Hand-over note after visiting three jobbing sheet-metal shops

All three shops send flat cutting out and wait a week for it. They want an open flatbed fibre laser cutter for sheet metal, without a cabin round it. It will stand in a closed-off laser area that the customer provides. Its stop circuit must link with that room's door switches and with the laser source's interlock.

**Work:** sheets of 1500 x 3000 mm and 5 x 10 ft (1524 x 3048 mm), up to 500 kg, pushed on by hand from either end. Mild steel to 8 mm, stainless to 4 mm. Rapid moves of at least 75 m/min, acceleration of 0.7 g, cut positions within 0.1 mm. The nozzle must lift 100 mm above the sheet support, so that it can be changed by hand. Two shifts, in grinding dust.

**Place:** at most 5.0 x 3.0 m of floor, without service access. It must pass a container door 2340 mm wide and 2280 mm high; small units may come off for that. At most 2.5 t, for the customers' forklifts.

**Connects to:**
- a separate 1.5 kW source, whose 7 mm fibre has a QBH plug and may not bend tighter than 100 mm radius
- 380 V, three phases, 50 Hz
- oxygen to 10 bar, nitrogen to 25 bar
- a chiller
- an extractor of 2,500 m³/h on a 180 mm hose

**Numbers:** 300 a year. The machine may cost us €15,000 to build, without source, chiller and extractor.

**Our means:** a usual machine builder's shop, with turning, milling up to portal size, welding, sheet-metal work, sawing, a furnace and coating lines. Outside we can get castings, forgings, extrusions, pressings, mouldings, plating, plastics, circuit boards and catalogue parts.

The designer's answer:

**Where the five metres go**

The 5 x 10 ft sheet sets the travel: 1524 x 3048. Either the sheet moves or the head does. A table that carries the sheet under a fixed head sweeps twice the sheet's length, 6.1 m, and the floor allows 5.0. So the sheet lies still and a gantry carries the head over it. I give the gantry 3058 and the carriage 1538 between their end stops. Limit sensors trip 2 before each stop, which leaves 3054 x 1534.

The bed could be a casting. With 20 walls, one 150 x 200 side girder 4.0 m long would weigh about 360 kg, and it needs a pattern. The same girder in 6 wall tube weighs 128 kg (4056 mm² x 4.01 m x 7850 kg/m³). With a €15,000 target and a forklift limit, I take a weldment of S235 tube: two girders, posts, sills, and cross tubes at 760 pitch. Welding pulls it out of true, so the frame is stress-relieved first. Only then does the portal mill cut the rail and rack seats, with their datum shoulders, into bars welded on the girders.

**Moving a quarter of a tonne**

A ball screw for the long axis would be about 3.4 m between bearings. With a 35 root, one end fixed and the other supported, it whirls near 580 rpm, and a lead of 40 needs 1875 rpm for 75 m/min. Linear motors would do it, but two 3 m magnet tracks don't fit the cost. I choose helical racks of module 2 with 24-tooth pinions, which advance 160 a turn, behind 10:1 planetary gearboxes. At 85 m/min the motor turns at 85,000 / 160 x 10 = 5310 rpm, and the servo is good for 6000.

I estimate the gantry at 245 kg with its 66 kg carriage. Each Y rotor acts like another 25 kg. For 0.8 g that is 295 x 7.85 = 2320 N, or about 2500 N with friction. Two 750 W servos still peak at 3.9 N m each at that speed: 2 x 3.9 x 10 x 0.97 / 0.0255 = 2970 N. One more of the same servo and gearbox drives the carriage, so both long axes share one drive to buy and stock.

The beam is a 6063 extrusion, 192 x 180 and 2076 long, milled on its seats. The same section in steel would weigh 2.9 times as much, and every kilogram has to be accelerated. Two bought size 25 rails guide each long axis. The right end of the beam is pinned to its riser, and the riser to its slide plate. The left riser's head has holes of 13 mm for its M10 screws, so the beam's left end finds its place within 1.5 each way and is tightened last. Slide plates and saddle are 20 thick 6061, milled; the saddle is also anodised.

If control fails at full speed, the gantry brings ½ x 295 x 1.417² = 296 J. Two shock absorbers of 210 J meet it at each end. With the carriage at one end and the motors still pushing, though, the one there can get ½ x 176 x 1.417² + 1485 x 0.023 = 211 J, and more as the slowed motors push harder, so larger ones must be chosen.

The head rides on a 16 x 10 ball screw with a braked 400 W servo and a stroke of 130. The brake matters because nothing else holds the head up when the power is off.

**Sheet on, slag out**

The sheet rests on 60 toothed slats of 3 mm steel, standing loose in three combs so that a burnt one lifts out singly. They are blackened, not painted, since the beam wears them. If only ten of them carried 500 kg, each span would see 245 N: 245 x 768 / 8 over a section modulus of 1200 mm³ gives 20 MPa.

For loading I put two rows of five ball units in front and one row behind. A stiff plate of 500 kg may find only three balls, with 167 kg on each. Size 22 bears 160, so they are size 30, rated 250. The sheet-metal cabinet in front could carry its rows, but then it would need a frame of its own. Instead, five 15 x 40 bars reach forward from the bed under its deck. I size them for that stiff plate: 1640 N x 295 / 4000 mm³ = 121 MPa at the root, or 160 if two of the three balls share an arm. S235 yields at 235.

Slag falls between plates that lean 20° from upright, into four trays that pull out to the left. Folded roofs keep the spent beam off the cross tubes and the duct. The central duct has a bore of 180 for the customer's hose, and four intakes in each cutting bay, from 60 down to 45 toward the outlet, to even out the flow. Flaps to shut off idle bays would catch better, but they add moving parts in the slag, and cost.

Bellows cover the rails and racks of both long axes against dust, and a timed pump oils guides, racks and Z screw.

**Lines that must not kink**

Three drag chains carry fibre, cables and hoses. The tightest, on the X axis, has a pin circle of radius 127. A fibre lying loosely against its inner wall still keeps about 110. The other two chains have 200.

Drives for 230 V cost less than 400 V ones in this size, so a 380/220 V transformer feeds them. It also feeds the control circuits, which would otherwise need a neutral that the note doesn't promise. They take 2 of its 8 A. That leaves the drives 2.3 kVA; reversing at full speed without a pause, Y and X take (296 + 90) J / 0.36 s = 1.1 kW, plus friction. The gas valve blocks are brass, milled and cleaned for oxygen. The stop relay has two channels. It opens the source's interlock and shuts the gas at once, lets the drives brake, and cuts their torque after 0.5 s. Two bridged terminal pairs wait for the room's door switches.

**Making 300 a year**

A pressing tool at, say, €20,000 would add €67 to each cover in the first year. So most covers are 2 mm DC01, laser-cut, bent or rolled, and powder-coated. That asks for single-curved shapes, bend reliefs, and 4 mm steel wherever an M4 thread sits. Panels get slots where they meet the welded bed, whose threads won't be exact. Rails, racks, gearboxes, servos, ball screw, cutting head, chains, bellows, ball units, valves and switchgear are bought.

Assembly starts with the levelled bed, then rails and racks, slide plates, risers and beam. The drives are built at the bench, lowered in, slid into mesh on slotted plates until there is no play at the rack's tightest place, and clamped. Carriage, Z unit and head follow, then cabinet, side panels and console, then the gantry's covers with the chains and lines, and last the rear cover, doors and trays.

**Against the sales note**

- Sheet size: met, 1534 x 3054 between limit sensors. On a 5 x 10 ft sheet that leaves 5 at each side and 3 at each end, and there are no stops to lay it against, so cutting right to its edges takes careful placing.
- 500 kg: met by calculation on the slats and on the balls, even if a stiff plate finds only three of them: that puts 167 kg on each, and they are rated 250.
- Pushed on by hand from either end: missed with heavy sheets, to be tested with thin ones. Ball tops stand 29 above the slat tips, so a thin sheet's leading edge can catch on the teeth. There are no rollers between the slats, so a heavy sheet drags on them: at a friction of 0.2, 500 kg takes 980 N, too much by hand. Ball rows with end stops must rise between the slats for loading. These are moving parts in the slag after all, so their shielding from it and from the beam is to be worked out, with lift and cost.
- Mild steel to 8, stainless to 4: to be tested with the source. The bought head takes its QBH plug and is rated 3 kW.
- 75 m/min and 0.7 g: met on paper, at 85 m/min, with estimated masses. With the carriage at one end, the Y motor there moves about 176 kg and needs 176 x 6.87 + 90 = 1300 of its 1485 N for 0.7 g. For 0.8 g it would need 1470, which leaves hardly any margin for errors in the masses.
- 0.1 mm: to be tested. At nominal centres the mesh would have 0.2 of play, so at assembly each pinion is set about 0.26 closer on its slotted plate. The play that the racks' own errors still leave counts against the 0.1, as does the gearboxes', so the grade of both is to be set before release.
- Nozzle lift of 100: met, 116 above the slat tips at the upper limit sensor.
- Floor: met, about 4.41 x 2.74 m with console, latch and the X chain's bend at the left end of its travel.
- Container door: met, 2243 wide with the console off and the carriage centred, and under 1.9 m high with the head raised.
- 2.5 t: met, at about 2.1 t by a piece-by-piece estimate. The first machine gets weighed.
- Two shifts in dust: to be tested.
- 380 V supply: met with three phases and earth. No neutral is needed, as the control circuits get their 220 V from the drives' transformer.
- Fibre radius: missed in the X chain, to be tested in motion in the others. As laid it is about 110 in the tightest chain and 150 in the fixed bends, but the chain's links have a few degrees of play, which could tighten the bend locally. Turned to its stops, 38° a link, the X chain leaves 66 / (2 sin 19°) - 17 = 84. It needs the 200 of the other two, and a taller hood, which is to be worked out with the Z chain's seat and the lines inside. That adds 200 - 127 = 73 to the width on the floor and twice as much to the height, which floor and container door still allow.
- Gas: valves and fittings are rated 40 bar; the whole line is to be pressure-tested.
- Chiller: connections provided; flow to be tested.
- Extraction: missed for heavy dust. The hose fits; capture is to be tested. All bays draw at once, so uncovered ones are best laid with scrap sheet. The air moves at 27 m/s at the outlet but only about 7 past the first bay, where heavy dust will settle. Sparks can light it, so the duct must narrow toward that bay, to 180 x √(7 / 20) = 106 for the 20 m/s that carry metal dust. The taper and new intake sizes are to be worked out. Between that bay's own intakes the air will still have only half this speed, so the handbook also has the cold duct swept through its outlet, every week to begin with.
- Stop circuit: room and source connections provided; stopping time to be tested.
- €15,000: not costed; bought parts and shop hours must be added up before release. Tube bed, racks, one drive type for X and Y, and tool-free sheet metal serve it.

The model that follows doesn't yet have the rising ball rows, the wider X chain with its taller hood, the narrowing duct, or the larger Y shock absorbers. All four hold up its release.

design.py (build123d, millimetres) builds the pieces and their assembly, and ends with product, the parts list, where each made piece names the folder of its shop programs. Its other words: bodies: what moves as one, the first standing still; joins: how the copies of a body hold; joints: a tree, each at 0 in the pose drawn; after: joints that move first; holds_by: the pair that keeps a setting, or hand, or load; stops: copies that meet at the end of a range; loops: pins that close a linkage; couples: gears, screws, belts and cables; order: each copy with the way it comes from, and how far; show: about six seconds of the product at work; comes_out: pulls right out; along: threaded on before the wire is fixed; slings: cloth or cord fast to two bodies; carries: the load of its use; yearly: how many are made in a year; spec: the ratings, loads, sizes and flows of such a product; drives: what moves each axis; tools: tool points with their payload; unit: two parts of one bought reducer or screw; harnesses: wires and cables with their ends, holds and runs, cut to length; fills: oil, gas, sand, potting or vacuum in a vessel, not drawn. Part 1 of 8:

FILE: design.py
"""Open fiber laser sheet cutter, 1530 x 3050.

x runs across the bed from its middle, y from the door face to the rear, z up from the floor.
Pieces that occur once, or once a side, are dimensioned from these datums; repeated ones from their own.
"""
import math
from typing import NamedTuple

from build123d import *


def both(half):
    return (-half, half)


def about(middle, size):
    return (middle - size / 2, middle + size / 2)


def inset(span, by):
    return (span[0] + by, span[1] - by)


# ---- Cladding
LENGTH = 4400
SKIN_X = 1025  # half the width
SKIN_Z = (215, 620)  # side panels
TOP_Z = 700  # apron, lid and rear top
SHEET = 2  # covers; free cut edges on the outside are brushed or tumbled 0.2 to 0.5, and drawn square
PLATE = 3  # brackets and stiff panels
TAPPED = 4  # sheet that holds an M4 thread
NUT_STRIP = (150, 12)  # welded behind thinner sheet: distance of its two threads, and width
SEAM = 1  # gap between neighbouring panels; the sides are parted at both steps
RELIEF = 6  # slits across long folds
SETBACK = 25  # of the plinth
PLINTH_Z = 105
PLINTH_HOLES, PLINTH_HOLE = [(2335 + y, PLINTH_Z + 14) for k in range(4) for y in both(18 + 625 * k)], 8  # along the side plinths' lower edge
PLINTH_FLANGE = 30
CABINET_Y = 375
FRONT_R, REAR_R = 120, 45  # corners in plan
REAR_Y = 4255  # where the rear cover begins
RIM = 30  # of the rear top, round the bellows
FLOOR_SLOT = 12  # in the rear cover's floor flange, for the bed's tolerance
CABINET_HOLE = 12  # likewise in the cabinet's back, whose screws are tightened once the deck lies on its arms
DOOR_X, DOOR_Z, DOOR_DEEP, DOOR_GAP = 900, (242, 657), 24, 1.8
DOOR_PIVOT, PIVOT_D = (885, 14), 6
DOOR_SWING = 100
DOOR_BAR = (25, 12)
STAY_PIN, STAY, STAY_T = (760, 44), (300, 16, 5), 4  # door stay: its fixed pin, its sizes, and the thickness of lug and track
DISC_SPRING, STAY_GAP = (12.5, 6.2, 0.35, 0.8), 0.5  # DIN 2093 C 12.5 with its free height: it presses with 145 N in the gap at each end of a stay
STAY_Z = DOOR_Z[0] + SHEET
VENT_X, VENT_Z, VENT_SLOT, VENT_PITCH = (250, 690), 343, (96, 4), (104, 16)
FILTER, FILTER_WINDOW = (756, 108, 10), (304, 80)  # mat behind each door's vents
LATCH = (70, 474)  # x and z of the spindle
MULLION_Y = (SHEET + DOOR_BAR[0], SHEET + DOOR_BAR[0] + 5)
LATCH_CAM = (-MULLION_Y[1] - 4, -MULLION_Y[1])
FAN, FAN_HOLES, FAN_BORE = (245, 362), 105, 115
FAN_FLANGE, FAN_GUARD, FAN_MAT = 5, 7, (122, (2, 5))  # the fan blows in through the mat in its guard
BALLS = [(330 * k, y) for y in (80, 280, 4348) for k in range(-2, 3)]
BALL_HOLES, BALL_D, BALL_Z = 58, 30, 19  # a stiff plate of 500 kg may find only three, 167 kg a ball
BALL_SHEET_HOLE = 6  # in apron and rear top, under the ball units' flanges: the threads below may stray 1 each way
DUCT_BORE, DUCT_Z = 180, 338  # takes a 180 connector to EN 1506
DUCT_D = DUCT_BORE + 2 * SHEET

# ---- Bed
BED_X = 958  # outer faces of girders, posts and feet
BED_Y = (CABINET_Y, 4360)
BED_Z = 600  # top of girders and cross tubes
GIRDER = (150, 200, 6)
GIRDER_X = BED_X - GIRDER[0]  # inner face
TUBE, TUBE_WALL = 100, 5  # sills, posts and cross tubes
HEAVY_WALL, LIGHT_WALL = 8, 3  # legs and the tubes that hold M8 threads; lower cross tubes
POST_X = BED_X - TUBE / 2
SILL_Z = 115
BAY = 760
FRAMES = [BED_Y[0] + TUBE / 2 + BAY * k for k in range(6)]
BAYS = [y + BAY / 2 for y in FRAMES[:-1]]
CUT_BAYS = BAYS[:4]
FEET = (FRAMES[0], 1870, FRAMES[4], FRAMES[5])
FOOT_Z = (5, SILL_Z - TUBE)
PAD_D, PAD_T, PAD_SEAT, FOOT_BOLT = 80, 4, (16.5, 2.5), (16, 45)  # seat: diameter, and height of its floor
PANEL_RAIL, PANEL_RAIL_LENGTH = (40, 5), FRAMES[-1] - FRAMES[0] + 50  # stock angle above, flat bar below
PANEL_SCREW_X = BED_X + PANEL_RAIL[0] / 2
PANEL_SLOT = (10, 5.8)  # in side panels and plinths, ISO 273 coarse for M5: the rails' threads may stray 2.5 each way along the bed
BED_MIDDLE = (FRAMES[0] + FRAMES[-1]) / 2
ROOF, ROOF_X = (760, 84, 28), 384  # over the cross tubes, from comb to comb: length, span and rise
SLAG_WALL = (3530, 690)  # y and top of the rear slag plates' upstand, behind the last cut
DUCT_ROOF, DUCT_ROOF_PITCH = (610, 135), 40  # length at the ridge, and width of a flank
ARM, ARM_Z, ARM_ACCESS = 40, 278, 20  # under the Y trough, with a hole for the socket spanner
HOPPER_SLOPE = 20  # from the upright
DUCT_Y = (490, LENGTH - 2 * SHEET)
# The sheet covers the bays, so the blower draws through the kerf and round its edges. The intakes narrow toward the blower, for the same flow from each bay
INTAKES = [(y - DUCT_Y[0], d) for bay, d in zip(CUT_BAYS, (60, 56, 50, 45)) for y in about(bay, 200)]
HANDLE = (100, 140, 25, 30)  # strap on the trays: depth, width, height and feet
TRAY_X, TRAY_Y, TRAY_Z = 812, 215, (20, 95)  # half sizes
RUNNER, RUNNER_Y = 25, TRAY_Y + 28
BREATHER = 10  # lets closed tubes breathe in the furnace
LIFT_BOSS, LIFT_X, EYE_BOLT = (50, 35), 870, 20  # on the girders' front ends, under the bellows; the eye bolt's shank is 30 long
REAR_BOSS_HIGH, REAR_BOSS_THREAD, REAR_LIFT_X = 90, 35, 715  # on the last cross tube, under the lid; the eye sweeps R 36 and has 50

# ---- Slat table
TABLE_X, TABLE_BAR, TABLE_Z = 771, 8, TOP_Z - SHEET
COMB_T, COMB_Z = 6, TOP_Z - 10  # level with the roots of the slats' teeth
COMBS = (COMB_T / 2 - TABLE_X, 0, TABLE_X - COMB_T / 2)  # the outer two lie outside the cutting area
SLAT_T, SLAT_Z, SLAT_LENGTH = 3, (640, 705), 1540
SLATS = [425 + 55 * k for k in range(60)]
TOOTH_PITCH, TOOTH_DEEP = 28, 16
LID_Y, LID_RIM = (3730, 4204), 25
LID_SLOT, LID_SLOT_AT = (90, 24), (385, 4120)
TABLE_FRONT = 15
TIP_ROOM = (10, 2, 5)  # drilled into it behind the tips of the mounting plates' upper screws: diameter, its depth, and that of the drill's point
DECK_Z = TABLE_Z - TAPPED  # underside of the cabinet's deck
DECK_ARM, ARM_ROOM = (15, 325, 40), 6  # one under each pair of front balls, 121 MPa at a ball's load; room for its weld in the cabinet's back
SHELF_Y, SHELF_KNEE, SHELF_STRUT = 4372, 655, 40  # the table's rear reaches under the rear balls, and leans back at this angle onto the cross tube

# ---- Bought guides and gearing
class Guide(NamedTuple):
    wide: float
    high: float
    waist: float
    screw: float
    head: float
    sink: float
    top: float  # of the block, above the rail's foot
    gap: float
    block: tuple  # length over the caps, length of the steel, width
    holes: tuple  # along, across
    deep: float


GUIDE_25 = Guide(23, 22, 16.6, 6, 11, 9, 40, 5.5, (84, 58, 48), (35, 35), 8)  # rail 25, square block 25
GUIDE_20 = Guide(20, 17.5, 14.6, 5, 9.5, 8.5, 30, 4.6, (77.5, 50.5, 44), (36, 32), 6)  # rail 20, square block 20
RAIL_PITCH, SHOULDER = 60, 4
MODULE, TEETH, PRESSURE, BACKLASH = 2, 24, 20, 0.2
PINION_FEED = 160  # travel for one turn
PINION_R = PINION_FEED / (2 * math.pi)
HELIX = math.acos(MODULE * TEETH / (2 * PINION_R))
RACK, RACK_LENGTH, RACK_HOLE_Y, RACK_SINK = 24, 1600, 8, 7
RACK_HOLES = [125 * k for k in range(-6, 7)]
RACK_DOWEL, DOWEL_D, DOWEL_LENGTH, DOWEL_IN, DOWEL_HOLE = (62.5, RACK_HOLE_Y), 6, 32, 14, 17  # the last two: depth of pin and hole in the piece that holds it
DOWEL_TIGHT, DOWEL_SLIP = DOWEL_D - 0.02, DOWEL_D + 0.02  # reamed in that piece, and in the one that is located
DOWEL_THREAD = (4, 6)  # by which it is drawn: M4, and its depth
MESH = RACK - MODULE + PINION_R  # from the rack's back to the pinion's axis
RATIO, REDUCER_LENGTH, REDUCER_SHAFT, REDUCER_BOLTS, REDUCER_REGISTER = 10, 97, 48, 100, 80  # planetary square 90
MOTOR_PLATE, MOTOR_PLATE_SLOTS = (100, 148, 12), (60, 116)
CARRIER_T = 20  # slide plates and saddle
SERVO_80 = dict(square=80, bolts=90, hole=6.6, spigot=70, flange=8, d=19, out=35, length=112)
SERVO_60 = dict(square=60, bolts=70, hole=5.5, spigot=50, flange=7.5, d=14, out=30, length=136)
BUFFER = 15  # height of the Z stops' rubber
# At rapid, with their rotors, the gantry brings 300 J to two shock absorbers and the carriage 90 J to one: 7.5 kN each at most
ABSORBER, ABSORBER_BODY, ABSORBER_STROKE, ABSORBER_CAP = 25, (-70, 30), 23, (20, 8)  # M25 x 1.5; the body's ends from its stop's face
ABSORBER_REACH = ABSORBER_BODY[1] + ABSORBER_STROKE + ABSORBER_CAP[1]
STRIKER, Y_STRIKER_HIGH = (36, 20), 25  # bar behind the sheet that meets an absorber

# ---- Y axis and gantry
Y_RANGE = 1529  # each way, to the absorbers; rails, racks, bellows and chain have room for their stroke
Y_RAIL_X, Y_RAIL_Z, Y_RAIL_LENGTH = 920, 616, 3550
Y_BLOCKS = (2260, 2584)
Y_RAIL_Y = sum(Y_BLOCKS) / 2
Y_RACK_X, Y_RACK_Z, Y_PINION_Y = 828, 628, 2490
Y_STOP_X, Y_STOP_Z, Y_STOP, Y_STOP_TOP = 874, 640, 40, 658
SLIDE_Z = (Y_RAIL_Z + GUIDE_25.top, Y_RAIL_Z + GUIDE_25.top + CARRIER_T)
SKIRT_X, SKIRT_Y, SKIRT_NOTCH_Z = 1022, (2170, 2640), 650
WAY_X, WAY_Y, WAY_Z, WAY_FOLD = (785, 995), (CABINET_Y, 4388), (625, 695), 33  # Y bellows; the girders are as long
WAY_FOLDS = {"Front": 70, "Rear": 62}  # the rear pair has fewer, to close into the 186 that the absorbers' stroke leaves it
WAY_FRAME = 25  # width of the end flanges, which clear the skirts' screws
FOLD_PITCH = (3, 54)  # of a fold, shut and drawn out; it would lie flat at 61
BELLOWS_FLANGE, BELLOWS_WALL = 5, 2.5
TRACK_X, TRACK_T = (984, 999), WAY_Z[0] - SKIN_Z[1]  # the Y bellows' outer legs slide on flat bars, which flanges and skirts clear by a seam
INNER_TRACK = (40, WAY_Z[0] - BED_Z, 4)  # and their inner legs on stock angles
BEAM_X, BEAM_Y, BEAM_Z = 1038, (2193, 2385), (838, 1018)
RISER_X, RISER_FLANGE, BEAM_EYES = (815, 965), 18, 600
RISER_ROWS = inset(BEAM_Y, 20)
RISER_HOLES = [(x, y) for x in inset(RISER_X, 20) for y in RISER_ROWS]
# The right rail leads. Only its riser is pinned, once in the foot and once in the head, and the beam is squared about that pin.
# The left end finds its place on the wide holes in its riser's head, 1.5 each way, and is tightened last
RISER_DOWEL, BEAM_DOWEL = ((x, RISER_ROWS[1]) for x in inset(RISER_X, 55))
BEAM_HOLE = 13
BEAM_PORTS = [(2213, 850), (2365, 850), (2222, 1008), (2352, 1008)]  # tapped in the beam's ends
END_X, END_Y, END_Z = (940, 1050), (2103, 2410, 2632), (680, 1020, 1145)  # end covers: front, step, rear
END_R = 25
FASCIA_T, FASCIA_Z = 6, (735, 1152)
GUARD_X, GUARD_Y, GUARD_Z = 788, 2108, (703, 803)
POD_X, POD_Y, POD_Z = 697, (2389, 2607), (778, 850, 1005)
HATCH_X, HATCH_Y, HATCH_Z = GUARD_X - SHEET, (BEAM_Y[1] + 3, END_Y[2] - 5), (GUARD_Z[0], END_Z[1] - SHEET - SEAM)  # the guard's rear wall, and the hatch that covers it
HATCH_WINDOW = (inset(POD_Y, 10), (728, POD_Z[2] - 10))
HATCH_HOLES = [(y, HATCH_WINDOW[1][0] - 10) for y in (POD_Y[0] + 16, POD_Y[1] + 9)] + [(POD_Y[1] + 9, POD_Z[2] - 20)]
BOX_X, BOX_Y, BOX_Z, BOX_R = 1185, (2420, END_Y[2] + SHEET), (690, 1125), 20  # cable box
X_TROUGH_X, X_TROUGH_Y, X_TROUGH_HIGH = (-1035, 938), (2430, 2612), 70
Y_TROUGH_X, Y_TROUGH_Y, Y_TROUGH_HIGH = (1046, 1190), (730, 2900), 60
Y_CHAIN_X = sum(Y_TROUGH_X) / 2
TROUGH_STUD, TROUGH_STUDS = (6, 12), [(Y_CHAIN_X, y) for y in FRAMES[1:4]]  # flush under the chain

# ---- X axis and carriage
X_RANGE = 769  # each way, to the absorbers, with room for their stroke
X_RAIL_LENGTH, X_BLOCKS = 1870, (-85, 85)
X_TOP_RAIL, X_FRONT_RAIL, X_RACK = (2222, 1025), (2190, 880), (2360, 1037)  # y and z of their seats
X_STOP_Y, X_STOP_Z, X_STOP, X_STOP_WIDE, X_STOP_HOLES = 2285, 1056, (70, 15, 25), 36, (40, 58)  # its length, foot and upright
SADDLE_X = 132
SADDLE_Y = (X_FRONT_RAIL[0] - GUIDE_25.top - CARRIER_T, X_FRONT_RAIL[0] - GUIDE_25.top)
SADDLE_Z = (X_TOP_RAIL[1] + GUIDE_25.top, X_TOP_RAIL[1] + GUIDE_25.top + CARRIER_T)
SADDLE_BACK = X_RACK[0] + 12
CHEEK_X = SADDLE_X + TAPPED
COVER_Y, COVER_Z, COVER_CHAMFER, COVER_LIP, COVER_FOLD, COVER_FOLDS = (2110, 2405), (815, 1105), (35, 50), 1025, 28, 34  # X bellows
HOOD_X, HOOD_Y, HOOD_Z, HOOD_R = CHEEK_X + SHEET, (1855, 2022, 2646), (808, 1110, 1384), 20
HOOD_HEEL = 30  # the back curls under on this radius
HOOD_CHIN = [(1945, HOOD_Z[0]), (1925, 855), (HOOD_Y[0] + SHEET, 952)]
HOOD_WINDOW, HOOD_WINDOW_Z = (170, 52), 1181
LEDGE = (50, 18)  # under the X chain: reach from the hood, lip
GUARD_TIES = (100, SADDLE_BACK + 18, HOOD_Z[1] + 30)

# ---- Z axis and head
Z_RANGE = (-20, 110)  # to the buffers; the lower limit trips with the nozzle 7 below the slats' tips, so it follows thin and sagging sheet
NOZZLE = (0, 1980, 716)
Z_SLIDE_X, Z_SLIDE_Y, Z_SLIDE_Z = 78, (2020, 2035), (825, 1130)
Z_BODY_X, Z_BODY_Y, Z_BODY_Z = 75, (Z_SLIDE_Y[1] + GUIDE_20.top, SADDLE_Y[0]), (810, 825, 1135)
Z_CHANNEL, LANTERN, POCKET_R = (33, 10), (32, 42, 12), 8.5  # half width and floor; the motor bracket's half widths inside and outside, and its top
Z_BEARING, SUPPORT_REGISTER, NUT_D, NUT_WEB = 26, 36, 28, 24
BEARING_CAP, BEARING_CAP_HOLES, BEARING_LAND = (44, 3, 4), [(-17.5, 0), (17.5, 0)], 20  # flange, its thickness, spigot; bore of the spigot
BEARING_LEAD_IN = 0.5  # at the top of its bore
FLOAT, CIRCLIP = 0.3, (9.6, 1)  # the outer ring floats in its bore, so far above the cap; groove and thickness to DIN 471
BEARING_Z = (Z_BODY_Z[0] + BEARING_CAP[2] + FLOAT, Z_BODY_Z[0] + BEARING_CAP[2] + FLOAT + 8)
Z_RAIL_X, Z_RAIL_Z, Z_RAIL_LENGTH, Z_BLOCKS = 54, 972, 320, (876, 976)
SCREW_Y, LEAD = 2085, 10
NUT_Z = (Z_BODY_Z[1] + BUFFER - Z_RANGE[0], Z_BODY_Z[1] + BUFFER - Z_RANGE[0] + 47)  # its body; the flange lies on top
NUT_ANGLES = (0, 45, 135, 180, 225, 315)  # ball nut 16
SUPPORT_Z, Z_MOTOR_Z, COUPLING_Z = 1152, 1229, 1170
SCREW_Z = SUPPORT_Z - 19  # shoulder against the FK 12 support
Z_BUFFERS = [(18, 2106, Z_BODY_Z[1]), (20, 2053, Z_BODY_Z[2])]
MAST, MAST_Z = (60, 12), (1070, 1333)

# ---- Drag chains
class Chain(NamedTuple):
    wide: float
    pitch: float
    links: int
    fixed: float  # links in the fixed run
    bent: int  # pins that share the half turn


CHAINS = {"Y": Chain(120, 78, 28, 11, 8), "X": Chain(120, 66, 19, 8, 6), "Z": Chain(74, 70, 13, 1.5, 9)}
CHAIN_HIGH, CHAIN_WALL, CHAIN_CAP, CHAIN_PIN = 54, 8, 44, 22
CHAIN_PLAY = 4  # degrees by which a link gives backward
CHAIN_END, CHAIN_FLOOR, CHAIN_SEAT, CHAIN_NECK = 100, 66, 29, 14  # end brackets: reach from the pin, length of the floor, pin above the seat, cheeks above the pin
RISE_ROOM, FIBRE_R, FIBRE_RISE = 24, 150, 32  # behind the Y chain's moving end the lines turn up, the fibre on this radius
TIE_RUNG = ((-41, -25), (-18, -14))  # across each end bracket
LID_CATCH = ((-80, -50), (-17, -12))  # windows in a fixed end's cheeks for its lid
Z_CHAIN_Z, TAB_Z = 1507, 1472  # fixed pin, and top of the tab that holds it

# ---- Console
CONSOLE_X, CONSOLE_TUBE, CONSOLE_ARM_Z = 1432, 50, 340
CONSOLE_FLANGE = (96, 110, 10)
FLANGE_ROOM, COLLAR_LAP, KEY_HOLE = 4, 10, 16  # the flange passes a notch in the side panel; the collar over it has holes for screws and key
ARM_SLOT, POST_MOUTH = ((996, CONSOLE_ARM_Z), (48, 30)), ((CONSOLE_X, FRAMES[0]), (36, 36))  # cable ways into the arm and out of the post
CONSOLE_WIDE, CONSOLE_BACK, CONSOLE_Z = 190, 484, (795, 945)
TILT, PANEL_AT, PANEL_T = 20, (376, 873), 5  # y and z of the panel's face at the monitor's lower edge
MONITOR, SCREEN, SCREEN_ROOM = (290, 500, 20), (268, 476), 1.5
BUTTONS, BUTTON_STROKE, BUTTON_HOLE = [(x, -36) for x in (-60, 0, 60)], 4, 22.3
DESK, DESK_Y, DESK_Z, DIVIDER_X = (420, 190, 14), 45, 762, 1548
MONITOR_SOCKETS = {"HDMI": (-14, 58), "barrel": (28, 58)}
PANEL = Plane((CONSOLE_X, *PANEL_AT), (1, 0, 0), (0, -math.cos(math.radians(TILT)), math.sin(math.radians(TILT)))).location

# ---- Switchgear on two mounting plates
class Module(NamedTuple):  # a unit that snaps on the top-hat rail
    wide: float
    high: float
    deep: float
    shoulder: float  # depth at the terminals
    poles: int = 0
    pitch: float = 0
    levels: tuple = ()  # depth of each row of wire entries


GEAR_X, GEAR_Y, GEAR_Z, GEAR_FOOT = (40, 890), 347, (252, 652), 22
ROW_Z = sum(GEAR_Z) / 2
TOP_HAT = (35, 27, 7.5, 1)  # TH 35 to EN 60715: width over the lips, foot, height, sheet
TOP_HAT_X = {"Left": (-885, -95), "Right": (420, 650)}
BARB = 0.6
TRUNK, TRUNK_X, TRUNK_Z = (40, 60), (82, 882), about(ROW_Z, 310)  # slotted wiring ducts
TRUNK_SLOT, TRUNK_PITCH = 14, 25
TRUNK_LONG, UPRIGHT_LONG, UPRIGHT_X = TRUNK_X[1] - TRUNK_X[0], TRUNK_Z[1] - TRUNK_Z[0] + TRUNK[0], -GEAR_X[0] - TRUNK[0] / 2
MODULES = {
    "Breaker": Module(54, 85, 74, 50, 3, 18, (24,)),
    "Blower breaker": Module(54, 85, 74, 50, 3, 18, (24,)),
    "Drive breaker": Module(54, 85, 74, 50, 3, 18, (24,)),
    "Control breaker": Module(36, 85, 74, 50, 2, 18, (24,)),
    "Contactor": Module(45, 85, 102, 82, 3, 12, (30, 66)),
    "Mains filter": Module(50, 130, 75, 45, 4, 10, (30,)),
    "Power terminals": Module(184, 48, 48, 38, 28, 6.2, (24,)),
    "Control supply": Module(40, 125, 118, 112, 3, 7.5, (100,)),
    "Monitor supply": Module(32, 90, 100, 94, 3, 7.5, (82,)),
    "Safety relay": Module(22.5, 100, 120, 92, 4, 5, (56, 76)),
    "Control terminals": Module(60, 48, 48, 38, 8, 6.2, (24,)),
    "Supply terminals": Module(60, 48, 48, 38, 8, 6.2, (24,)),
    "Guard terminals": Module(29, 72, 60, 52, 3, 6.2, (24, 42)),
    "Height controller": Module(45, 150, 120, 120),
    "Computer": Module(60, 150, 130, 130),
}
LEFT_ROW = {"F1": "Breaker", "F3": "Blower breaker", "F4": "Control breaker", "K1": "Contactor", "K2": "Contactor", "K3": "Contactor", "F2": "Drive breaker", "Z1": "Mains filter",
            "X1": "Power terminals", "G1": "Control supply", "G2": "Monitor supply", "K0": "Safety relay", "X2": "Control terminals"}  # from the middle outward
ROW, ROW_GAP = {**LEFT_ROW, "A2": "Height controller", "A1": "Computer", "X3": "Supply terminals", "X4": "Guard terminals"}, 5
ROW_X = {tag: TOP_HAT_X["Left"][1] + MODULES[kind].wide / 2 - sum(MODULES[k].wide + ROW_GAP for k in list(LEFT_ROW.values())[:n])
         for n, (tag, kind) in enumerate(LEFT_ROW.items(), 1)} | {"A2": 475, "A1": 548, "X3": 617, "X4": 435}
AMPLIFIER_750, AMPLIFIER_400 = (70, 168, 180), (40, 168, 170)  # servo drives: width, height, depth
AMPLIFIERS = {"left y": (160, AMPLIFIER_750), "right y": (240, AMPLIFIER_750), "x": (320, AMPLIFIER_750), "z": (395, AMPLIFIER_400)}
AMPLIFIER_BACK = 5
CORE, LIMB, TRANSFORMER_Y, TRANSFORMER_HOLES = (220, 60), 44, 112, (176, 100)  # square stack of 3UI 132 laminations
BASE_Z, BASE_T = SKIN_Z[0] + 34, 6
BOARD, BOARD_X, STANDOFF = (220, 110, 2), 765, 8
BOARD_HOLES = [(x, y) for x in (-104, 0, 104) for y in both(34)]
SERVICES = {"oxygen valve": ["SAFE", "O2_VALVE"], "nitrogen valve": ["SAFE", "N2_VALVE"], "pump": ["+24V", "PUMP", "OIL_OK"], "oxygen switch": ["+24V", "O2_OK"],
            "nitrogen switch": ["+24V", "N2_OK"], "flow switch": ["+24V", "WATER_OK"], "regulator": ["+24V", "0V", "GAS_SET"]}
HEADERS = {  # on the board: its middle, and the net of each pin
    "J1": ((25, 46), ["24V_IN", "0V", "SAFE_IN"]),
    "J2": ((-55, 45), []),
    "J3": ((-67, -47), [net for signal in ("Y_HOME", "Y_MIN", "Y_MAX") for net in ("+24V", "0V", signal)]),
    "J4": ((-12, -47), [net for signal in ("X_HOME", "X_MIN", "X_MAX", "Z_MIN", "Z_MAX") for net in ("+24V", "0V", signal)]),
    "J5": ((60, -47), [net for nets in SERVICES.values() for net in nets]),
    "J6": ((84, 46), ["SAFE", "LASER_ON", "+24V", "LASER_PWM", "POWER_SET", "0V", "SOURCE_OK"]),
    "J7": ((-97, -47), ["SAFE", "BRAKE"]),
    "J8": ((50, 46), ["+24V", "START", "SAFE", "BLOWER"]),
}
INLET_Y, INLET_Z = 165, {"switch": 620, "mains": 490, "source": 410, "blower": 330}  # on the right wall
SIGNAL_INLETS = {"interlock": (300, 550), "network": (230, 545)}  # y and z, likewise
USB_AT, DATA_SOCKET = (455, 905), (22, 28, 22)  # y and z on the console's right wall; thread, bezel and depth of the USB and LAN sockets
SWITCH_BODY = (58, 64, 62)
EARTH_AT, DOOR_SENSORS = (0, 260), [(x, 620) for x in both(26)]  # x and y, x and z
DECK_STUD, DOOR_STUD = (800, 110), (862, 450)  # ends of a door's earth strap: x and y, x and z
EXIT, CONSOLE_EXIT = ((990, 445), (50, 84)), ((990, CONSOLE_ARM_Z), (44, 34))  # cable ways in the back: x and z, size
TIE_BAR, TIE_SLOT, LANES = (120, 20, 20), (3, 10), (-39, -13, 13, 39)  # lanes of motor cables, signal cables, hoses and fibre
FIBRE_SEAT = Pos(-49, LANES[3], 4) * Rot(0, FIBRE_RISE, 0)  # a tie tongue on the rung of the Y chain's moving end
LADDER_Y, LADDER_RUNGS = 185, [225 + 80 * k for k in range(9)]  # on the floor
CABLE_TRAY, CABLE_TRAY_Y, CABLE_TRAY_Z = (58, 2330, 18), 530, 410  # on the right girder
TRAY_RUNGS = [75 + 200 * k for k in range(12)]
ACCESS_WEBS, ACCESS_Z, ACCESS_LAP = [505 + 600 * k for k in range(5)], (398, 558), 15  # windows on the tray, in the right side panel: the webs between them, their height, and the cover's lap
ACCESS_SLOT = 7  # for the cover's screws, whose heads hide them: the frame's threads may stray 1.5 each way
SIDE_EXIT = ((3045, 405), (210, 140))  # y and z, size
PLUGS = {"RJ45": (11.8, 8.2, 13), "HDMI": (15, 6, 9), "USB-A": (12.5, 5, 9), "barrel": (6, 6, 9), "D-sub 9": (17, 8.4, 6), "D-sub 15": (25.3, 8.4, 6), "D-sub 37": (55.5, 8.4, 6),
         "pluggable 3.81 5": (3.81 * 5, 7.3, 7), **{f"pluggable 5.08 {n}": (5.08 * n, 8.6, 8) for n in (2, 4, 6)}}  # their sockets: along the row, across, depth

# ---- Gas, water and oil
G_QUARTER, G_EIGHTH, CARTRIDGE = (13.16, 1.337), (9.73, 0.907), (19.05, 1.588)  # G1/4 and G1/8 to ISO 228, 3/4-16 UNF: diameter, pitch
STUB = 10  # length of the fittings' threads
SERVICE_AT, SERVICE_WINDOW, SERVICE_PANEL = (3850, 310), (440, 150), (480, 176)  # y and z on the right side
CLINCH_SHANK, CLINCH_BODY = (6.4, 0.9), (8.7, 2)  # M5 clinch nuts
VALVE_BLOCK, VALVE_BLOCK_HOLES, BLOCK_SLOT = (56, 55, 85), [(-18, 14), (18, 14)], 9  # width, height, depth from the panel, whose slots take up the line's length
INLET_HIGH, GALLERY_HIGH, SWITCH_DEEP, VALVE_DEEP = 39, 14, 28, 62
CAVITY, CAVITY_D = (14, 19.5, 29), (17.5, 12.7)  # size 08: depth of the thread, the chamber and the nose; bores of the last two
CAVITY_CONES = [(0, 20.6, CARTRIDGE[0], 15), (CAVITY[1], 13.8, CAVITY_D[1], 20)]  # seat of the upper O-ring to ISO 11926, and lead-in for the nose's: depth, both diameters, angle
VALVE_GROOVES = [(16.4, (-2.9, 0), 2.21), (9.9, (-25.4, -23), 1.78)]  # for the cartridge's O-rings 908 and 012: diameter, ends, and the ring's cord
GAS_BORE, VALVE_LIFT = 6, 3
UNION, CHECK_VALVE, HOSE_FITTING, REGULATOR = 36, 44, 22, (50, 100, 12)  # regulator: square, height, ports above its base
WATER_PORTS, WATER_UNION, FLOW_SWITCH = {"supply": (175, 30), "return": (115, 30)}, 24, 70
PUMP, PUMP_X, PUMP_Z, PUMP_HOLES = (215, 250, 125), 480, 320, [(x, 142) for x in (-98.5, 98.5)]
TANK_HIGH, PUMP_OUTLET, PUMP_LEAD = 135, (90, 160, 90), (90, 215, 60)
PUMP_PLATE_T = 6
METER, METER_PITCH = (20, 16), 12  # oil metering blocks: width, height
ELBOW, DRIP_SPOUT, BRUSH = 10, 20, (7, 8)  # body of the elbows, reach of those at the Y racks; diameter and length of a brush
OILWAY, TUBE_HOLE, BLOCK_PORT = 5, 12, (6, 8, 6)  # a block's port in its end cap: thread, distance under its top, depth
ELBOW_X = X_BLOCKS[1] - GUIDE_25.block[0] / 2 - ELBOW / 2
RACK_OILWAY = (90, X_RACK[0] - RACK + MODULE)  # over the teeth
TOP_TUBES, FRONT_TUBES = [(x, X_TOP_RAIL[0]) for x in both(ELBOW_X)], [(x, SADDLE_Y[1] + BLOCK_PORT[1]) for x in both(70)]  # through the saddle to the X blocks
RAIL_OILWAYS, SCREW_OILWAY = [(x, Z_BODY_Y[0] - 12) for x in both(Z_RAIL_X)], (SCREW_Y, 1040)  # just above the nut at its highest
LANCE = (8, 10, 8)  # oils the ball screw: thread, its length, head

# ---- Limit and home sensors
SENSOR, SENSOR_GAP, SENSOR_NUT = (12, 80), 2, (17, 4)
FLAG, FLAG_TRACK, FLAG_HOLES = (40, 44, 20), 15, [(10, 0), (30, 0)]  # length, width, lead of the home tongue
FLAG_SET = 3  # a sheet flag is set so far each way in its slots
OVERRUN, Z_OVERRUN = 2, (2, 5)  # from a limit sensor, which turns the drive to braking, to the absorber or buffer
Y_FLAG, Y_FLAG_X, Y_SENSOR_Y = (60, 20, 12), 873, (2402, 2578)  # high enough for the sensors not to see the girder
X_SENSOR_X = 105
Z_FLAG = (-72, 1088)

# ---- Places
SIDES = (-1, 1)
UP, DOWN, LEFT, RIGHT, FRONT, REAR = (0, 0, 1), (0, 0, -1), (-1, 0, 0), (1, 0, 0), (0, -1, 0), (0, 1, 0)
CUT = Mode.SUBTRACT
FROM_FLOOR, FROM_TOP = (Align.CENTER, Align.CENTER, Align.MIN), (Align.CENTER, Align.CENTER, Align.MAX)


def seat(at, x_dir, z_dir):
    return Plane(at, x_dir, z_dir).location


def point(place, *local):
    return tuple((place * Pos(*local)).position)


def corners(along, across):
    return [(i * along / 2, j * across / 2) for i in SIDES for j in SIDES]


def circle(d, angles=(45, 135, 225, 315)):
    return [(d / 2 * math.cos(math.radians(a)), d / 2 * math.sin(math.radians(a))) for a in angles]


def rail_holes(length):
    count = int((length - 16) // RAIL_PITCH) + 1
    return [(k - (count - 1) / 2) * RAIL_PITCH for k in range(count)]


def chain_holes(chain):
    return [(x, y) for x in (-48, -84) for y in both(min(chain.wide / 2 - 18, sum(LANES[2:]) / 2))]  # between the lanes


def chain_turns(chain, travel=0):
    """The angle at each link's first pin, once the moving end has travelled toward the bend."""
    turn = 180 / chain.bent
    whole, part = divmod(chain.fixed + travel / (2 * chain.pitch), 1)
    start = whole + 0.5 + math.degrees(math.asin((2 * part - 1) * math.sin(math.radians(turn / 2)))) / turn
    return [turn * max(0, min(k + 1, start + chain.bent) - max(k, start)) for k in range(chain.links)]


def chain_pins(chain):
    """A place on each pin, x along the chain. It starts at the fixed end along +x and bends toward +z."""
    pins, place = [], Pos()
    for turn in chain_turns(chain):
        pins.append(place * Rot(0, -turn, 0))
        place = pins[-1] * Pos(chain.pitch, 0, 0)
    return [*pins, place]


def other_side(y):
    """Turns a right-hand piece that is symmetric about y over to the left."""
    return Pos(0, 2 * y, 0) * Rot(0, 0, 180)


def panel_y(z, behind=0):
    return PANEL_AT[0] + (z - PANEL_AT[1]) * math.tan(math.radians(TILT)) + behind / math.cos(math.radians(TILT))


Y_RAILS = [seat((s * Y_RAIL_X, Y_RAIL_Y, Y_RAIL_Z), REAR, UP) for s in SIDES]
X_RAILS = [seat((0, *X_TOP_RAIL), RIGHT, UP), seat((0, *X_FRONT_RAIL), RIGHT, FRONT)]
Z_RAILS = [seat((s * Z_RAIL_X, Z_BODY_Y[0], Z_RAIL_Z), UP, FRONT) for s in SIDES]
BLOCKS_25 = [rail * Pos(y - Y_RAIL_Y, 0) for rail in Y_RAILS for y in Y_BLOCKS] + [rail * Pos(x, 0) for rail in X_RAILS for x in X_BLOCKS]
BLOCKS_20 = [rail * Pos(z - Z_RAIL_Z, 0) for rail in Z_RAILS for z in Z_BLOCKS]
RACKS = [seat((s * Y_RACK_X, y, Y_RACK_Z), (0, -s, 0), UP) for s in SIDES for y in about(Y_PINION_Y, RACK_LENGTH)] + [seat((0, *X_RACK), LEFT, UP)]
# Each dowel, z out of the piece that it is driven into
DOWELS = [*zip([rack * Pos(*RACK_DOWEL) for rack in RACKS], ("Rack pad-1", "Rack pad-1", "Rack pad-2", "Rack pad-2", "Beam-1")),
          (Pos(*RISER_DOWEL, SLIDE_Z[1]), "Right slide plate-1"), (seat((*BEAM_DOWEL, BEAM_Z[0]), RIGHT, DOWN), "Beam-1")]
# Left Y, right Y and X drive: origin on the reducer's flange, z down its shaft, x away from the rack
DRIVES = [seat((s * (Y_RACK_X + MESH), Y_PINION_Y, SLIDE_Z[1] + MOTOR_PLATE[2]), (s, 0, 0), DOWN) for s in SIDES]
DRIVES += [seat((0, X_RACK[0] - MESH, SADDLE_Z[1] + MOTOR_PLATE[2]), FRONT, DOWN)]
MOTORS = [drive * Pos(0, 0, -REDUCER_LENGTH) * Rot(0, 0, 90) for drive in DRIVES]
Z_MOTOR = seat((0, SCREW_Y, Z_MOTOR_Z), LEFT, DOWN)
COUPLING = seat((0, SCREW_Y, COUPLING_Z), FRONT, UP)
# Seats of the screws across the slit hubs, in the reducer's and the coupling's own frames
CLAMP_GRIP = 5
HUB_CLAMP = seat((CLAMP_GRIP - 0.5, 15, 15 - REDUCER_LENGTH), UP, RIGHT)
COUPLING_CLAMPS = [seat((CLAMP_GRIP - 0.5, 13, z), UP, RIGHT) for z in (5, 39)]
Y_STOPS = [seat((s * Y_STOP_X, y + way * (Y_RANGE + ABSORBER_REACH), Y_STOP_Z), DOWN, (0, -way, 0)) for s in SIDES for way, y in zip(SIDES, SKIRT_Y)]
X_STOPS = [seat((s * (CHEEK_X + X_RANGE + ABSORBER_REACH), X_STOP_Y, X_STOP_Z), DOWN, (-s, 0, 0)) for s in SIDES]
Y_STRIKERS = [seat((s * Y_STOP_X, y, SLIDE_Z[0]), RIGHT, DOWN) for s in SIDES for y in inset(SKIRT_Y, PLATE + STRIKER[1] / 2)]
X_STRIKERS = [seat((s * (SADDLE_X - STRIKER[1] / 2), X_STOP_Y, SADDLE_Z[0]), REAR, DOWN) for s in SIDES]
FOOT_PLACES = [seat((s * POST_X, y, 0), (s, 0, 0), UP) for s in SIDES for y in FEET]
PANEL_RAILS = [seat((s * BED_X, BED_MIDDLE, SKIN_Z[1] - SHEET), (s, 0, 0), DOWN) for s in SIDES]
PLINTH_RAILS = [seat((s * BED_X, BED_MIDDLE, SKIN_Z[0] + SHEET), (s, 0, 0), UP) for s in SIDES]
INNER_TRACKS = [seat((s * (TABLE_X + TABLE_BAR + INNER_TRACK[0]), sum(WAY_Y) / 2, WAY_Z[0]), (-s, 0, 0), DOWN) for s in SIDES]
FAN_PLACE = seat((-SKIN_X + SHEET, *FAN), REAR, RIGHT)
LATCH_PLACE = seat((LATCH[0], 0, LATCH[1]), RIGHT, FRONT)
PIVOT_HOLES = [(x, DOOR_PIVOT[1]) for x in both(DOOR_PIVOT[0])]
PIVOTS = [seat((*hole, z), RIGHT, way) for hole in PIVOT_HOLES for z, way in ((DOOR_Z[0] - DOOR_GAP, UP), (DOOR_Z[1] + DOOR_GAP, DOWN))]
CHAIN_SPANS = {axis: chain_pins(chain)[-1].position for axis, chain in CHAINS.items()}
FIXED_ENDS = {
    "Y": seat((Y_CHAIN_X, END_Y[2] - RISE_ROOM - CHAIN_END + CHAIN_SPANS["Y"].X, ARM_Z + ARM + SHEET + CHAIN_SEAT), FRONT, UP),
    "X": seat((-HOOD_X - SEAM - CHAIN_END + CHAIN_FLOOR + CHAIN_SPANS["X"].X, sum(X_TROUGH_Y) / 2, END_Z[1] + SHEET + CHAIN_SEAT), LEFT, UP),
    "Z": seat((0, Z_SLIDE_Y[0] - MAST[1] - CHAIN_SEAT + CHAIN_SPANS["Z"].Z, Z_CHAIN_Z), UP, FRONT),
}
PINS = {axis: [FIXED_ENDS[axis] * pin for pin in chain_pins(chain)] for axis, chain in CHAINS.items()}
# Fixed and moving bracket; the Z chain's fixed one has its floor on the inner side
CHAIN_ENDS = {axis: (FIXED_ENDS[axis] * Rot(180 * (axis == "Z"), 0, 0), PINS[axis][-1] * Rot(0, 180, 0)) for axis in CHAINS}
BUTTON_PLACES = [PANEL * Pos(*at) for at in BUTTONS]
REAR_STOP = seat((SKIN_X, REAR_Y + 50, 605), FRONT, RIGHT)  # a second stop button, for whoever loads over the rear balls
REAR_CONTACTS, CONTACT_ENTRY = REAR_STOP * Pos(0, 0, PANEL_T - SHEET), seat((0, 15, -42), RIGHT, REAR)  # the last in a contact block's own frame
STAYS = [seat((s * STAY_PIN[0], STAY_PIN[1], STAY_Z), (-s, 0, 0), UP) for s in SIDES]


def on_plate(x, z=ROW_Z):
    """On a mounting plate: y up, z toward the doors."""
    return seat((x, GEAR_Y, z), RIGHT, FRONT)


def amplifier_holes(size):
    return [(s * (size[0] / 2 - 6), s * (size[1] / 2 - 6)) for s in SIDES]


def amplifier_sockets(size):
    """Each socket's plug, and a place on its mouth: z out of it, x along its row. The safety plug has a pitch of its own, and fits no power socket."""
    high, deep = size[1] / 2 - 12, size[2]
    return {"mains": ("pluggable 5.08 6", seat((0, high, deep - 40), UP, REAR)), "motor": ("pluggable 5.08 4", seat((0, -high, GEAR_Y - MOTOR_LANE), UP, FRONT)),
            "bus in": ("RJ45", Pos(0, 55, deep)), "bus out": ("RJ45", Pos(0, 30, deep)), "encoder": ("D-sub 9", seat((0, -40, deep), REAR, UP)),
            "safety": ("pluggable 3.81 5", seat((-8, -high, 95), UP, FRONT))}


MOTOR_LANE, SIGNAL_LANE = LADDER_Y + 20, LADDER_Y - 20  # along the cabinet's floor
ROW_SOCKETS = {
    "Height controller": {"supply": ("pluggable 5.08 2", seat((0, 75, 100), UP, REAR)), "bus in": ("RJ45", Pos(0, 55, 120)), "bus out": ("RJ45", Pos(0, 30, 120)),
                          "head": ("D-sub 15", seat((0, -40, 120), REAR, UP))},
    "Computer": {"supply": ("pluggable 5.08 2", seat((0, 75, 100), UP, REAR)), "bus out": ("RJ45", Pos(-15, 30, 130)), "board": ("D-sub 37", seat((14, 30, 130), REAR, UP)),
                 "video": ("HDMI", seat((0, -50, 130), REAR, UP)), "usb": ("USB-A", seat((-18, -45, 130), REAR, UP)), "network": ("RJ45", Pos(-15, 60, 130))},
}
MONITOR_PLUGS = {kind: (kind, seat((*at, 0), RIGHT, DOWN)) for kind, at in MONITOR_SOCKETS.items()}
TRUNKS = [on_plate(s * sum(TRUNK_X) / 2, z) for s in SIDES for z in TRUNK_Z]
UPRIGHT = on_plate(UPRIGHT_X) * Rot(0, 0, 90)
TOP_HATS = {hand: on_plate(sum(span) / 2) for hand, span in TOP_HAT_X.items()}
TRANSFORMER = Pos(0, TRANSFORMER_Y, BASE_Z)
BOARD_PLACE = on_plate(BOARD_X) * Pos(0, 0, STANDOFF)
INLETS = {name: seat((SKIN_X, *at), REAR, RIGHT) for name, at in ({name: (INLET_Y, z) for name, z in INLET_Z.items()} | SIGNAL_INLETS).items()}
USB_PLACE = seat((CONSOLE_X + CONSOLE_WIDE / 2, *USB_AT), REAR, RIGHT)
USB_PORTS, LAN_PORTS = [("USB-A", Pos(0, y, 6)) for y in both(4.5)], [("RJ45", Pos(0, 0, 6)), ("RJ45", seat((0, 0, -DATA_SOCKET[2]), RIGHT, DOWN))]
EARTH_STUD = seat((*EARTH_AT, BASE_Z), RIGHT, UP)  # behind the transformer
BED_STUD = seat((EARTH_AT[0], BED_Y[0], BED_Z - TUBE + 25), RIGHT, FRONT)  # stands through the cabinet's back
BOND_STUDS = [place for s in SIDES for place in (seat((s * DECK_STUD[0], DECK_STUD[1], TOP_Z - SHEET - TAPPED), RIGHT, DOWN), seat((s * DOOR_STUD[0], SHEET, DOOR_STUD[1]), RIGHT, REAR))]
EARTH_STUDS = [EARTH_STUD, *BOND_STUDS, BED_STUD]
FILTERS = [Pos(s * sum(VENT_X) / 2, SHEET, VENT_Z) for s in SIDES]
SERVICE = seat((SKIN_X, *SERVICE_AT), FRONT, LEFT)  # inside of the service panel: y up, z inward
# The gas line runs forward: plug, oxygen block, union, regulator, union, check valve, nitrogen block, hose fitting.
# Each thread is screwed home first; the unions' nuts are tightened once blocks and regulator stand in line.
VALVE_BLOCKS = [SERVICE * Pos(-180 + k * (VALVE_BLOCK[0] + 2 * UNION + REGULATOR[0] + CHECK_VALVE), -68) for k in range(2)]
GAS_INLETS = [place * seat((0, INLET_HIGH, 0), RIGHT, DOWN) for place in VALVE_BLOCKS]
GALLERIES = [[place * seat((s * VALVE_BLOCK[0] / 2, GALLERY_HIGH, VALVE_DEEP), REAR, (s, 0, 0)) for s in SIDES] for place in VALVE_BLOCKS]
VALVES, GAS_SWITCHES = ([place * seat((0, VALVE_BLOCK[1], deep), RIGHT, REAR) for place in VALVE_BLOCKS] for deep in (VALVE_DEEP, SWITCH_DEEP))
REGULATOR_PLACE = GALLERIES[0][1] * Pos(0, 0, UNION)
WATER_PLACES = {name: SERVICE * Pos(*at) for name, at in WATER_PORTS.items()}
PUMP_PLACE = seat((PUMP_X, FRAMES[-1] - TUBE / 2 - PUMP_PLATE_T, PUMP_Z), RIGHT, FRONT)
TANK_SCREWS = [seat((s * (PUMP_OUTLET[0] - 2), TANK_HIGH - 8, PUMP[2] / 2), UP, (s, 0, 0)) for s in SIDES]  # in the pump's own frame
# Metering blocks, with their outlets toward y: under each slide plate, and on the saddle
METERS = [seat((s * 985, Y_RAIL_Y, SLIDE_Z[0]), (0, -s, 0), DOWN) for s in SIDES]
DRIPS = [seat((s * (Y_RACK_X + RACK + DRIP_SPOUT), Y_RAIL_Y, SLIDE_Z[0]), (-s, 0, 0), DOWN) for s in SIDES]
SADDLE_METER = seat((0, 2180, SADDLE_Z[1]), LEFT, UP)
# Elbows in the inner ends of the X blocks: z out of the port, x toward the tube
ELBOWS = [seat(point(place, -s * GUIDE_25.block[0] / 2, 0, GUIDE_25.top - BLOCK_PORT[1]), UP, (-s, 0, 0)) for place, s in zip(BLOCKS_25[4:], 2 * SIDES)]
LANCE_PLACE = seat((Z_BODY_X, *SCREW_OILWAY), UP, RIGHT)
# Flags: origin on the edge that trips the limit, x onward; those of sheet have y toward the home track
Y_FLAGS = [seat((Y_FLAG_X, y + s * (Y_RANGE - OVERRUN), BED_Z), (0, s, 0), UP) for s, y in zip(SIDES, Y_SENSOR_Y)]
X_FLAGS = [seat((s * (X_SENSOR_X + X_RANGE - OVERRUN), X_STOP_Y, BEAM_Z[1] + PLATE / 2), (s, 0, 0), (0, 0, s)) for s in SIDES]
Z_FLAG_PLACE = seat((Z_FLAG[0], Z_SLIDE_Y[0] - PLATE / 2, Z_FLAG[1]), UP, REAR)
Y_SENSORS = {"y home": (Y_FLAG_X, Y_SENSOR_Y[1] + 2 * FLAG_TRACK), "y min": (Y_FLAG_X, Y_SENSOR_Y[0]), "y max": (Y_FLAG_X, Y_SENSOR_Y[1])}
X_SENSORS = {"x home": (-X_SENSOR_X, X_STOP_Y + FLAG_TRACK), "x min": (-X_SENSOR_X, X_STOP_Y - FLAG_TRACK), "x max": (X_SENSOR_X, X_STOP_Y - FLAG_TRACK)}
Z_SENSORS = {"z min": (Z_FLAG[0] - FLAG_TRACK, Z_FLAG[1] + Z_RANGE[0] + Z_OVERRUN[0]), "z max": (Z_FLAG[0] - FLAG_TRACK, Z_FLAG[1] + FLAG[0] + Z_RANGE[1] - Z_OVERRUN[1])}
SENSOR_BRACKET_Y = Z_SLIDE_Y[1] + 8

# Sensors: origin on the face, z toward the lead; and how far behind the face the lock nut sits
SENSORS = {
    **{name: (Pos(*at, BED_Z + Y_FLAG[2] + SENSOR_GAP), SLIDE_Z[1] - BED_Z - Y_FLAG[2] - SENSOR_GAP) for name, at in Y_SENSORS.items()},
    **{name: (Pos(*at, BEAM_Z[1] + PLATE + SENSOR_GAP), SADDLE_Z[1] - BEAM_Z[1] - PLATE - SENSOR_GAP) for name, at in X_SENSORS.items()},
    **{name: (seat((x, Z_SLIDE_Y[0] + SENSOR_GAP, z), UP, REAR), SENSOR_BRACKET_Y + PLATE - Z_SLIDE_Y[0] - SENSOR_GAP) for name, (x, z) in Z_SENSORS.items()},
}
DOOR_SENSOR_PLACES = [seat((x, SHEET + SENSOR_GAP, z), UP, REAR) for x, z in DOOR_SENSORS]
LEFT_DROPS = [(-865, y) for y in (X_TROUGH_Y[0] + 22, X_TROUGH_Y[1] - 22)]  # through the X trough to the left drive
LEFT_DROP = (64, 26)
# Tie bars in the order in which the lines pass them, each with the copy that it is welded to
TROUGH_BARS = {f"x trough {k}": (seat((920 - 230 * k, sum(X_TROUGH_Y) / 2, END_Z[1] + SHEET), REAR, UP), "X trough-1") for k in range(4)}
TIE_BARS = {
    "cabinet": (seat((SKIN_X - SHEET, 250, 350), REAR, LEFT), "Cabinet shell-1"),
    "post": (seat((BED_X, FRAMES[4], 340), UP, RIGHT), "Post-9"),
    "girder": (seat((BED_X, 3210, 471), UP, RIGHT), "Girder-2"),
    "y trough": (seat((Y_CHAIN_X, Y_TROUGH_Y[1] - 40, ARM_Z + ARM + SHEET), RIGHT, UP), "Y trough-1"),
    "box": (seat((Y_CHAIN_X, END_Y[2], 795), RIGHT, FRONT), "Cable box back-1"),
    "cover": (seat((900, END_Y[2] - SHEET, 885), UP, FRONT), "Right end cover-1"),
    **TROUGH_BARS,
    "hood": (seat((HOOD_X - SHEET, 2350, 1300), UP, LEFT), "Motor hood-1"),
}
BAR = {where: f"Tie bar-{k}" for k, where in enumerate(TIE_BARS, 1)}


def meter_holes(outlets):
    return [(x, 0) for x in both((outlets + 1) * METER_PITCH / 2)]


# ---- Screwed joints: each places its screws and gives both pieces their holes
# Screws that turn, that ride on the gantry, or that are a door's pivot or stay pin go in with medium thread locker, which no join lists
class Screws(NamedTuple):
    head: str
    d: int
    length: int
    grip: float  # from under the head to where the thread begins
    seats: list  # the point under each head, and the way in which the screw comes out

    @property
    def name(self):
        return f"{self.head} screw M{self.d}x{self.length}"


def facing(way, points):
    return [(tuple(p), way) for p in points]


def each_side(way, points):
    return [((s * x, y, z), (s * way[0], way[1], way[2])) for s in SIDES for x, y, z in points]


def on(places, points, z, way=1):
    return [(point(place, x, y, z), tuple(round(way * v, 12) + 0.0 for v in Plane(place).z_dir)) for place in places for x, y in points]


def rail_screws(rails, guide, length, screw):
    grip = guide.high - guide.sink
    return Screws("Cap", guide.screw, screw, grip, on(rails, [(x, 0) for x in rail_holes(length)], grip))


def block_screws(blocks, guide, screw):
    grip = screw - guide.deep + 1
    return Screws("Cap", guide.screw, screw, grip, on(blocks, corners(*guide.holes), guide.top + grip))


def rack_screws(racks):
    return Screws("Cap", 6, 30, RACK - RACK_SINK, on(racks, [(x, RACK_HOLE_Y) for x in RACK_HOLES], RACK - RACK_SINK))


def chain_screws(axis, **ends):
    return {f"{axis.lower()} chain {end}": Screws("Button", 4, *size, on([place], chain_holes(CHAINS[axis]), PLATE - CHAIN_SEAT)) for (end, size), place in zip(ends.items(), CHAIN_ENDS[axis])}


PITCH = {3: 0.5, 4: 0.7, 5: 0.8, 6: 1, 8: 1.25, 10: 1.5, 16: 2, 20: 2.5}
CLEAR = {3: 3.2, 4: 4.5, 5: 5.5, 6: 6.6, 8: 9, 10: 11}
CAP_HEAD = {4: (7, 3), 5: (8.5, 4), 6: (10, 5), 8: (13, 6), 10: (16, 8)}  # ISO 4762: diameter, key
BUTTON_HEAD = {3: (5.7, 1.65, 2), 4: (7.6, 2.2, 2.5), 5: (9.5, 2.75, 3)}  # ISO 7380: diameter, height, key
WAY_HOLES = [(WAY_X[0] + 12, WAY_Z[1] - 11), (WAY_X[1] - 12, WAY_Z[1] - 11)]  # x and z in the Y bellows' flanges
COVER_HOLES = [(2120, 850), (2120, 1030), (2200, 1095), (2390, 1095)]  # y and z in the X bellows' flanges
PLINTH_LINE = SETBACK + PLINTH_FLANGE - 12
SCREWS = {
    "y rail": rail_screws(Y_RAILS, GUIDE_25, Y_RAIL_LENGTH, 25),
    "y rack": rack_screws(RACKS[:4]),
    "y block": block_screws(BLOCKS_25[:4], GUIDE_25, 20),
    "skirt": Screws("Button", 5, 12, PLATE, [p for y, way in zip(SKIRT_Y, (FRONT, REAR)) for p in each_side(way, [(x, y, SLIDE_Z[0] + 9) for x in (830, 955)])]),
    "striker": Screws("Cap", 8, 40, Y_STRIKER_HIGH, on(Y_STRIKERS, [(x, 0) for x in both(STRIKER[0] / 4)], Y_STRIKER_HIGH)),
    "riser": Screws("Cap", 10, 35, RISER_FLANGE, each_side(UP, [(x, y, SLIDE_Z[1] + RISER_FLANGE) for x, y in RISER_HOLES])),
    "beam": Screws("Flange", 10, 35, RISER_FLANGE, each_side(DOWN, [(x, y, BEAM_Z[0] - RISER_FLANGE) for x, y in RISER_HOLES])),
    "x rail": rail_screws(X_RAILS, GUIDE_25, X_RAIL_LENGTH, 25),
    "x rack": rack_screws(RACKS[4:]),
    "x stop": Screws("Cap", 8, 30, 15, each_side(UP, [(CHEEK_X + X_RANGE + ABSORBER_REACH + x, X_STOP_Y, BEAM_Z[1] + 15) for x in X_STOP_HOLES])),
    "beam cap": Screws("Cap", 5, 16, 4.5, each_side(RIGHT, [(BEAM_X + 4.5, y, z) for y, z in BEAM_PORTS])),
    "x top block": block_screws(BLOCKS_25[4:6], GUIDE_25, 20),
    "x front block": block_screws(BLOCKS_25[6:], GUIDE_25, 20),
    "saddle": Screws("Cap", 8, 25, 11, facing(UP, [(x, sum(SADDLE_Y) / 2, SADDLE_Z[0] + 11) for x in (-105, -35, 35, 105)])),
    **{f"reducer {k}": Screws("Cap", 6, 16, 8, on([drive], circle(REDUCER_BOLTS), -8, -1)) for k, drive in enumerate(DRIVES, 1)},
    **{f"motor {k}": Screws("Cap", 6, 16, 8, on([motor], circle(SERVO_80["bolts"]), -8, -1)) for k, motor in enumerate(MOTORS, 1)},
    **{f"hub {k}": Screws("Cap", 5, 16, CLAMP_GRIP, on([drive * HUB_CLAMP], [(0, 0)], 0)) for k, drive in enumerate(DRIVES, 1)},
    **{f"pinion {k}": Screws("Cap", 8, 16, 4, on([drive], [(0, 0)], REDUCER_SHAFT + 4)) for k, drive in enumerate(DRIVES, 1)},
    **{f"drive {k}": Screws("Flange", 8, 30, MOTOR_PLATE[2], on([drive], corners(*MOTOR_PLATE_SLOTS), 0, -1)) for k, drive in enumerate(DRIVES, 1)},
    "z body": Screws("Cap", 8, 25, 10, each_side(FRONT, [(20, Z_BODY_Y[1] - 10, z) for z in (1000, 1045)])),
    "z body foot": Screws("Cap", 6, 20, 4, each_side(FRONT, [(18, Z_BODY_Y[1] - 4, z) for z in (850, 950)])),
    "z rail": rail_screws(Z_RAILS, GUIDE_20, Z_RAIL_LENGTH, 20),
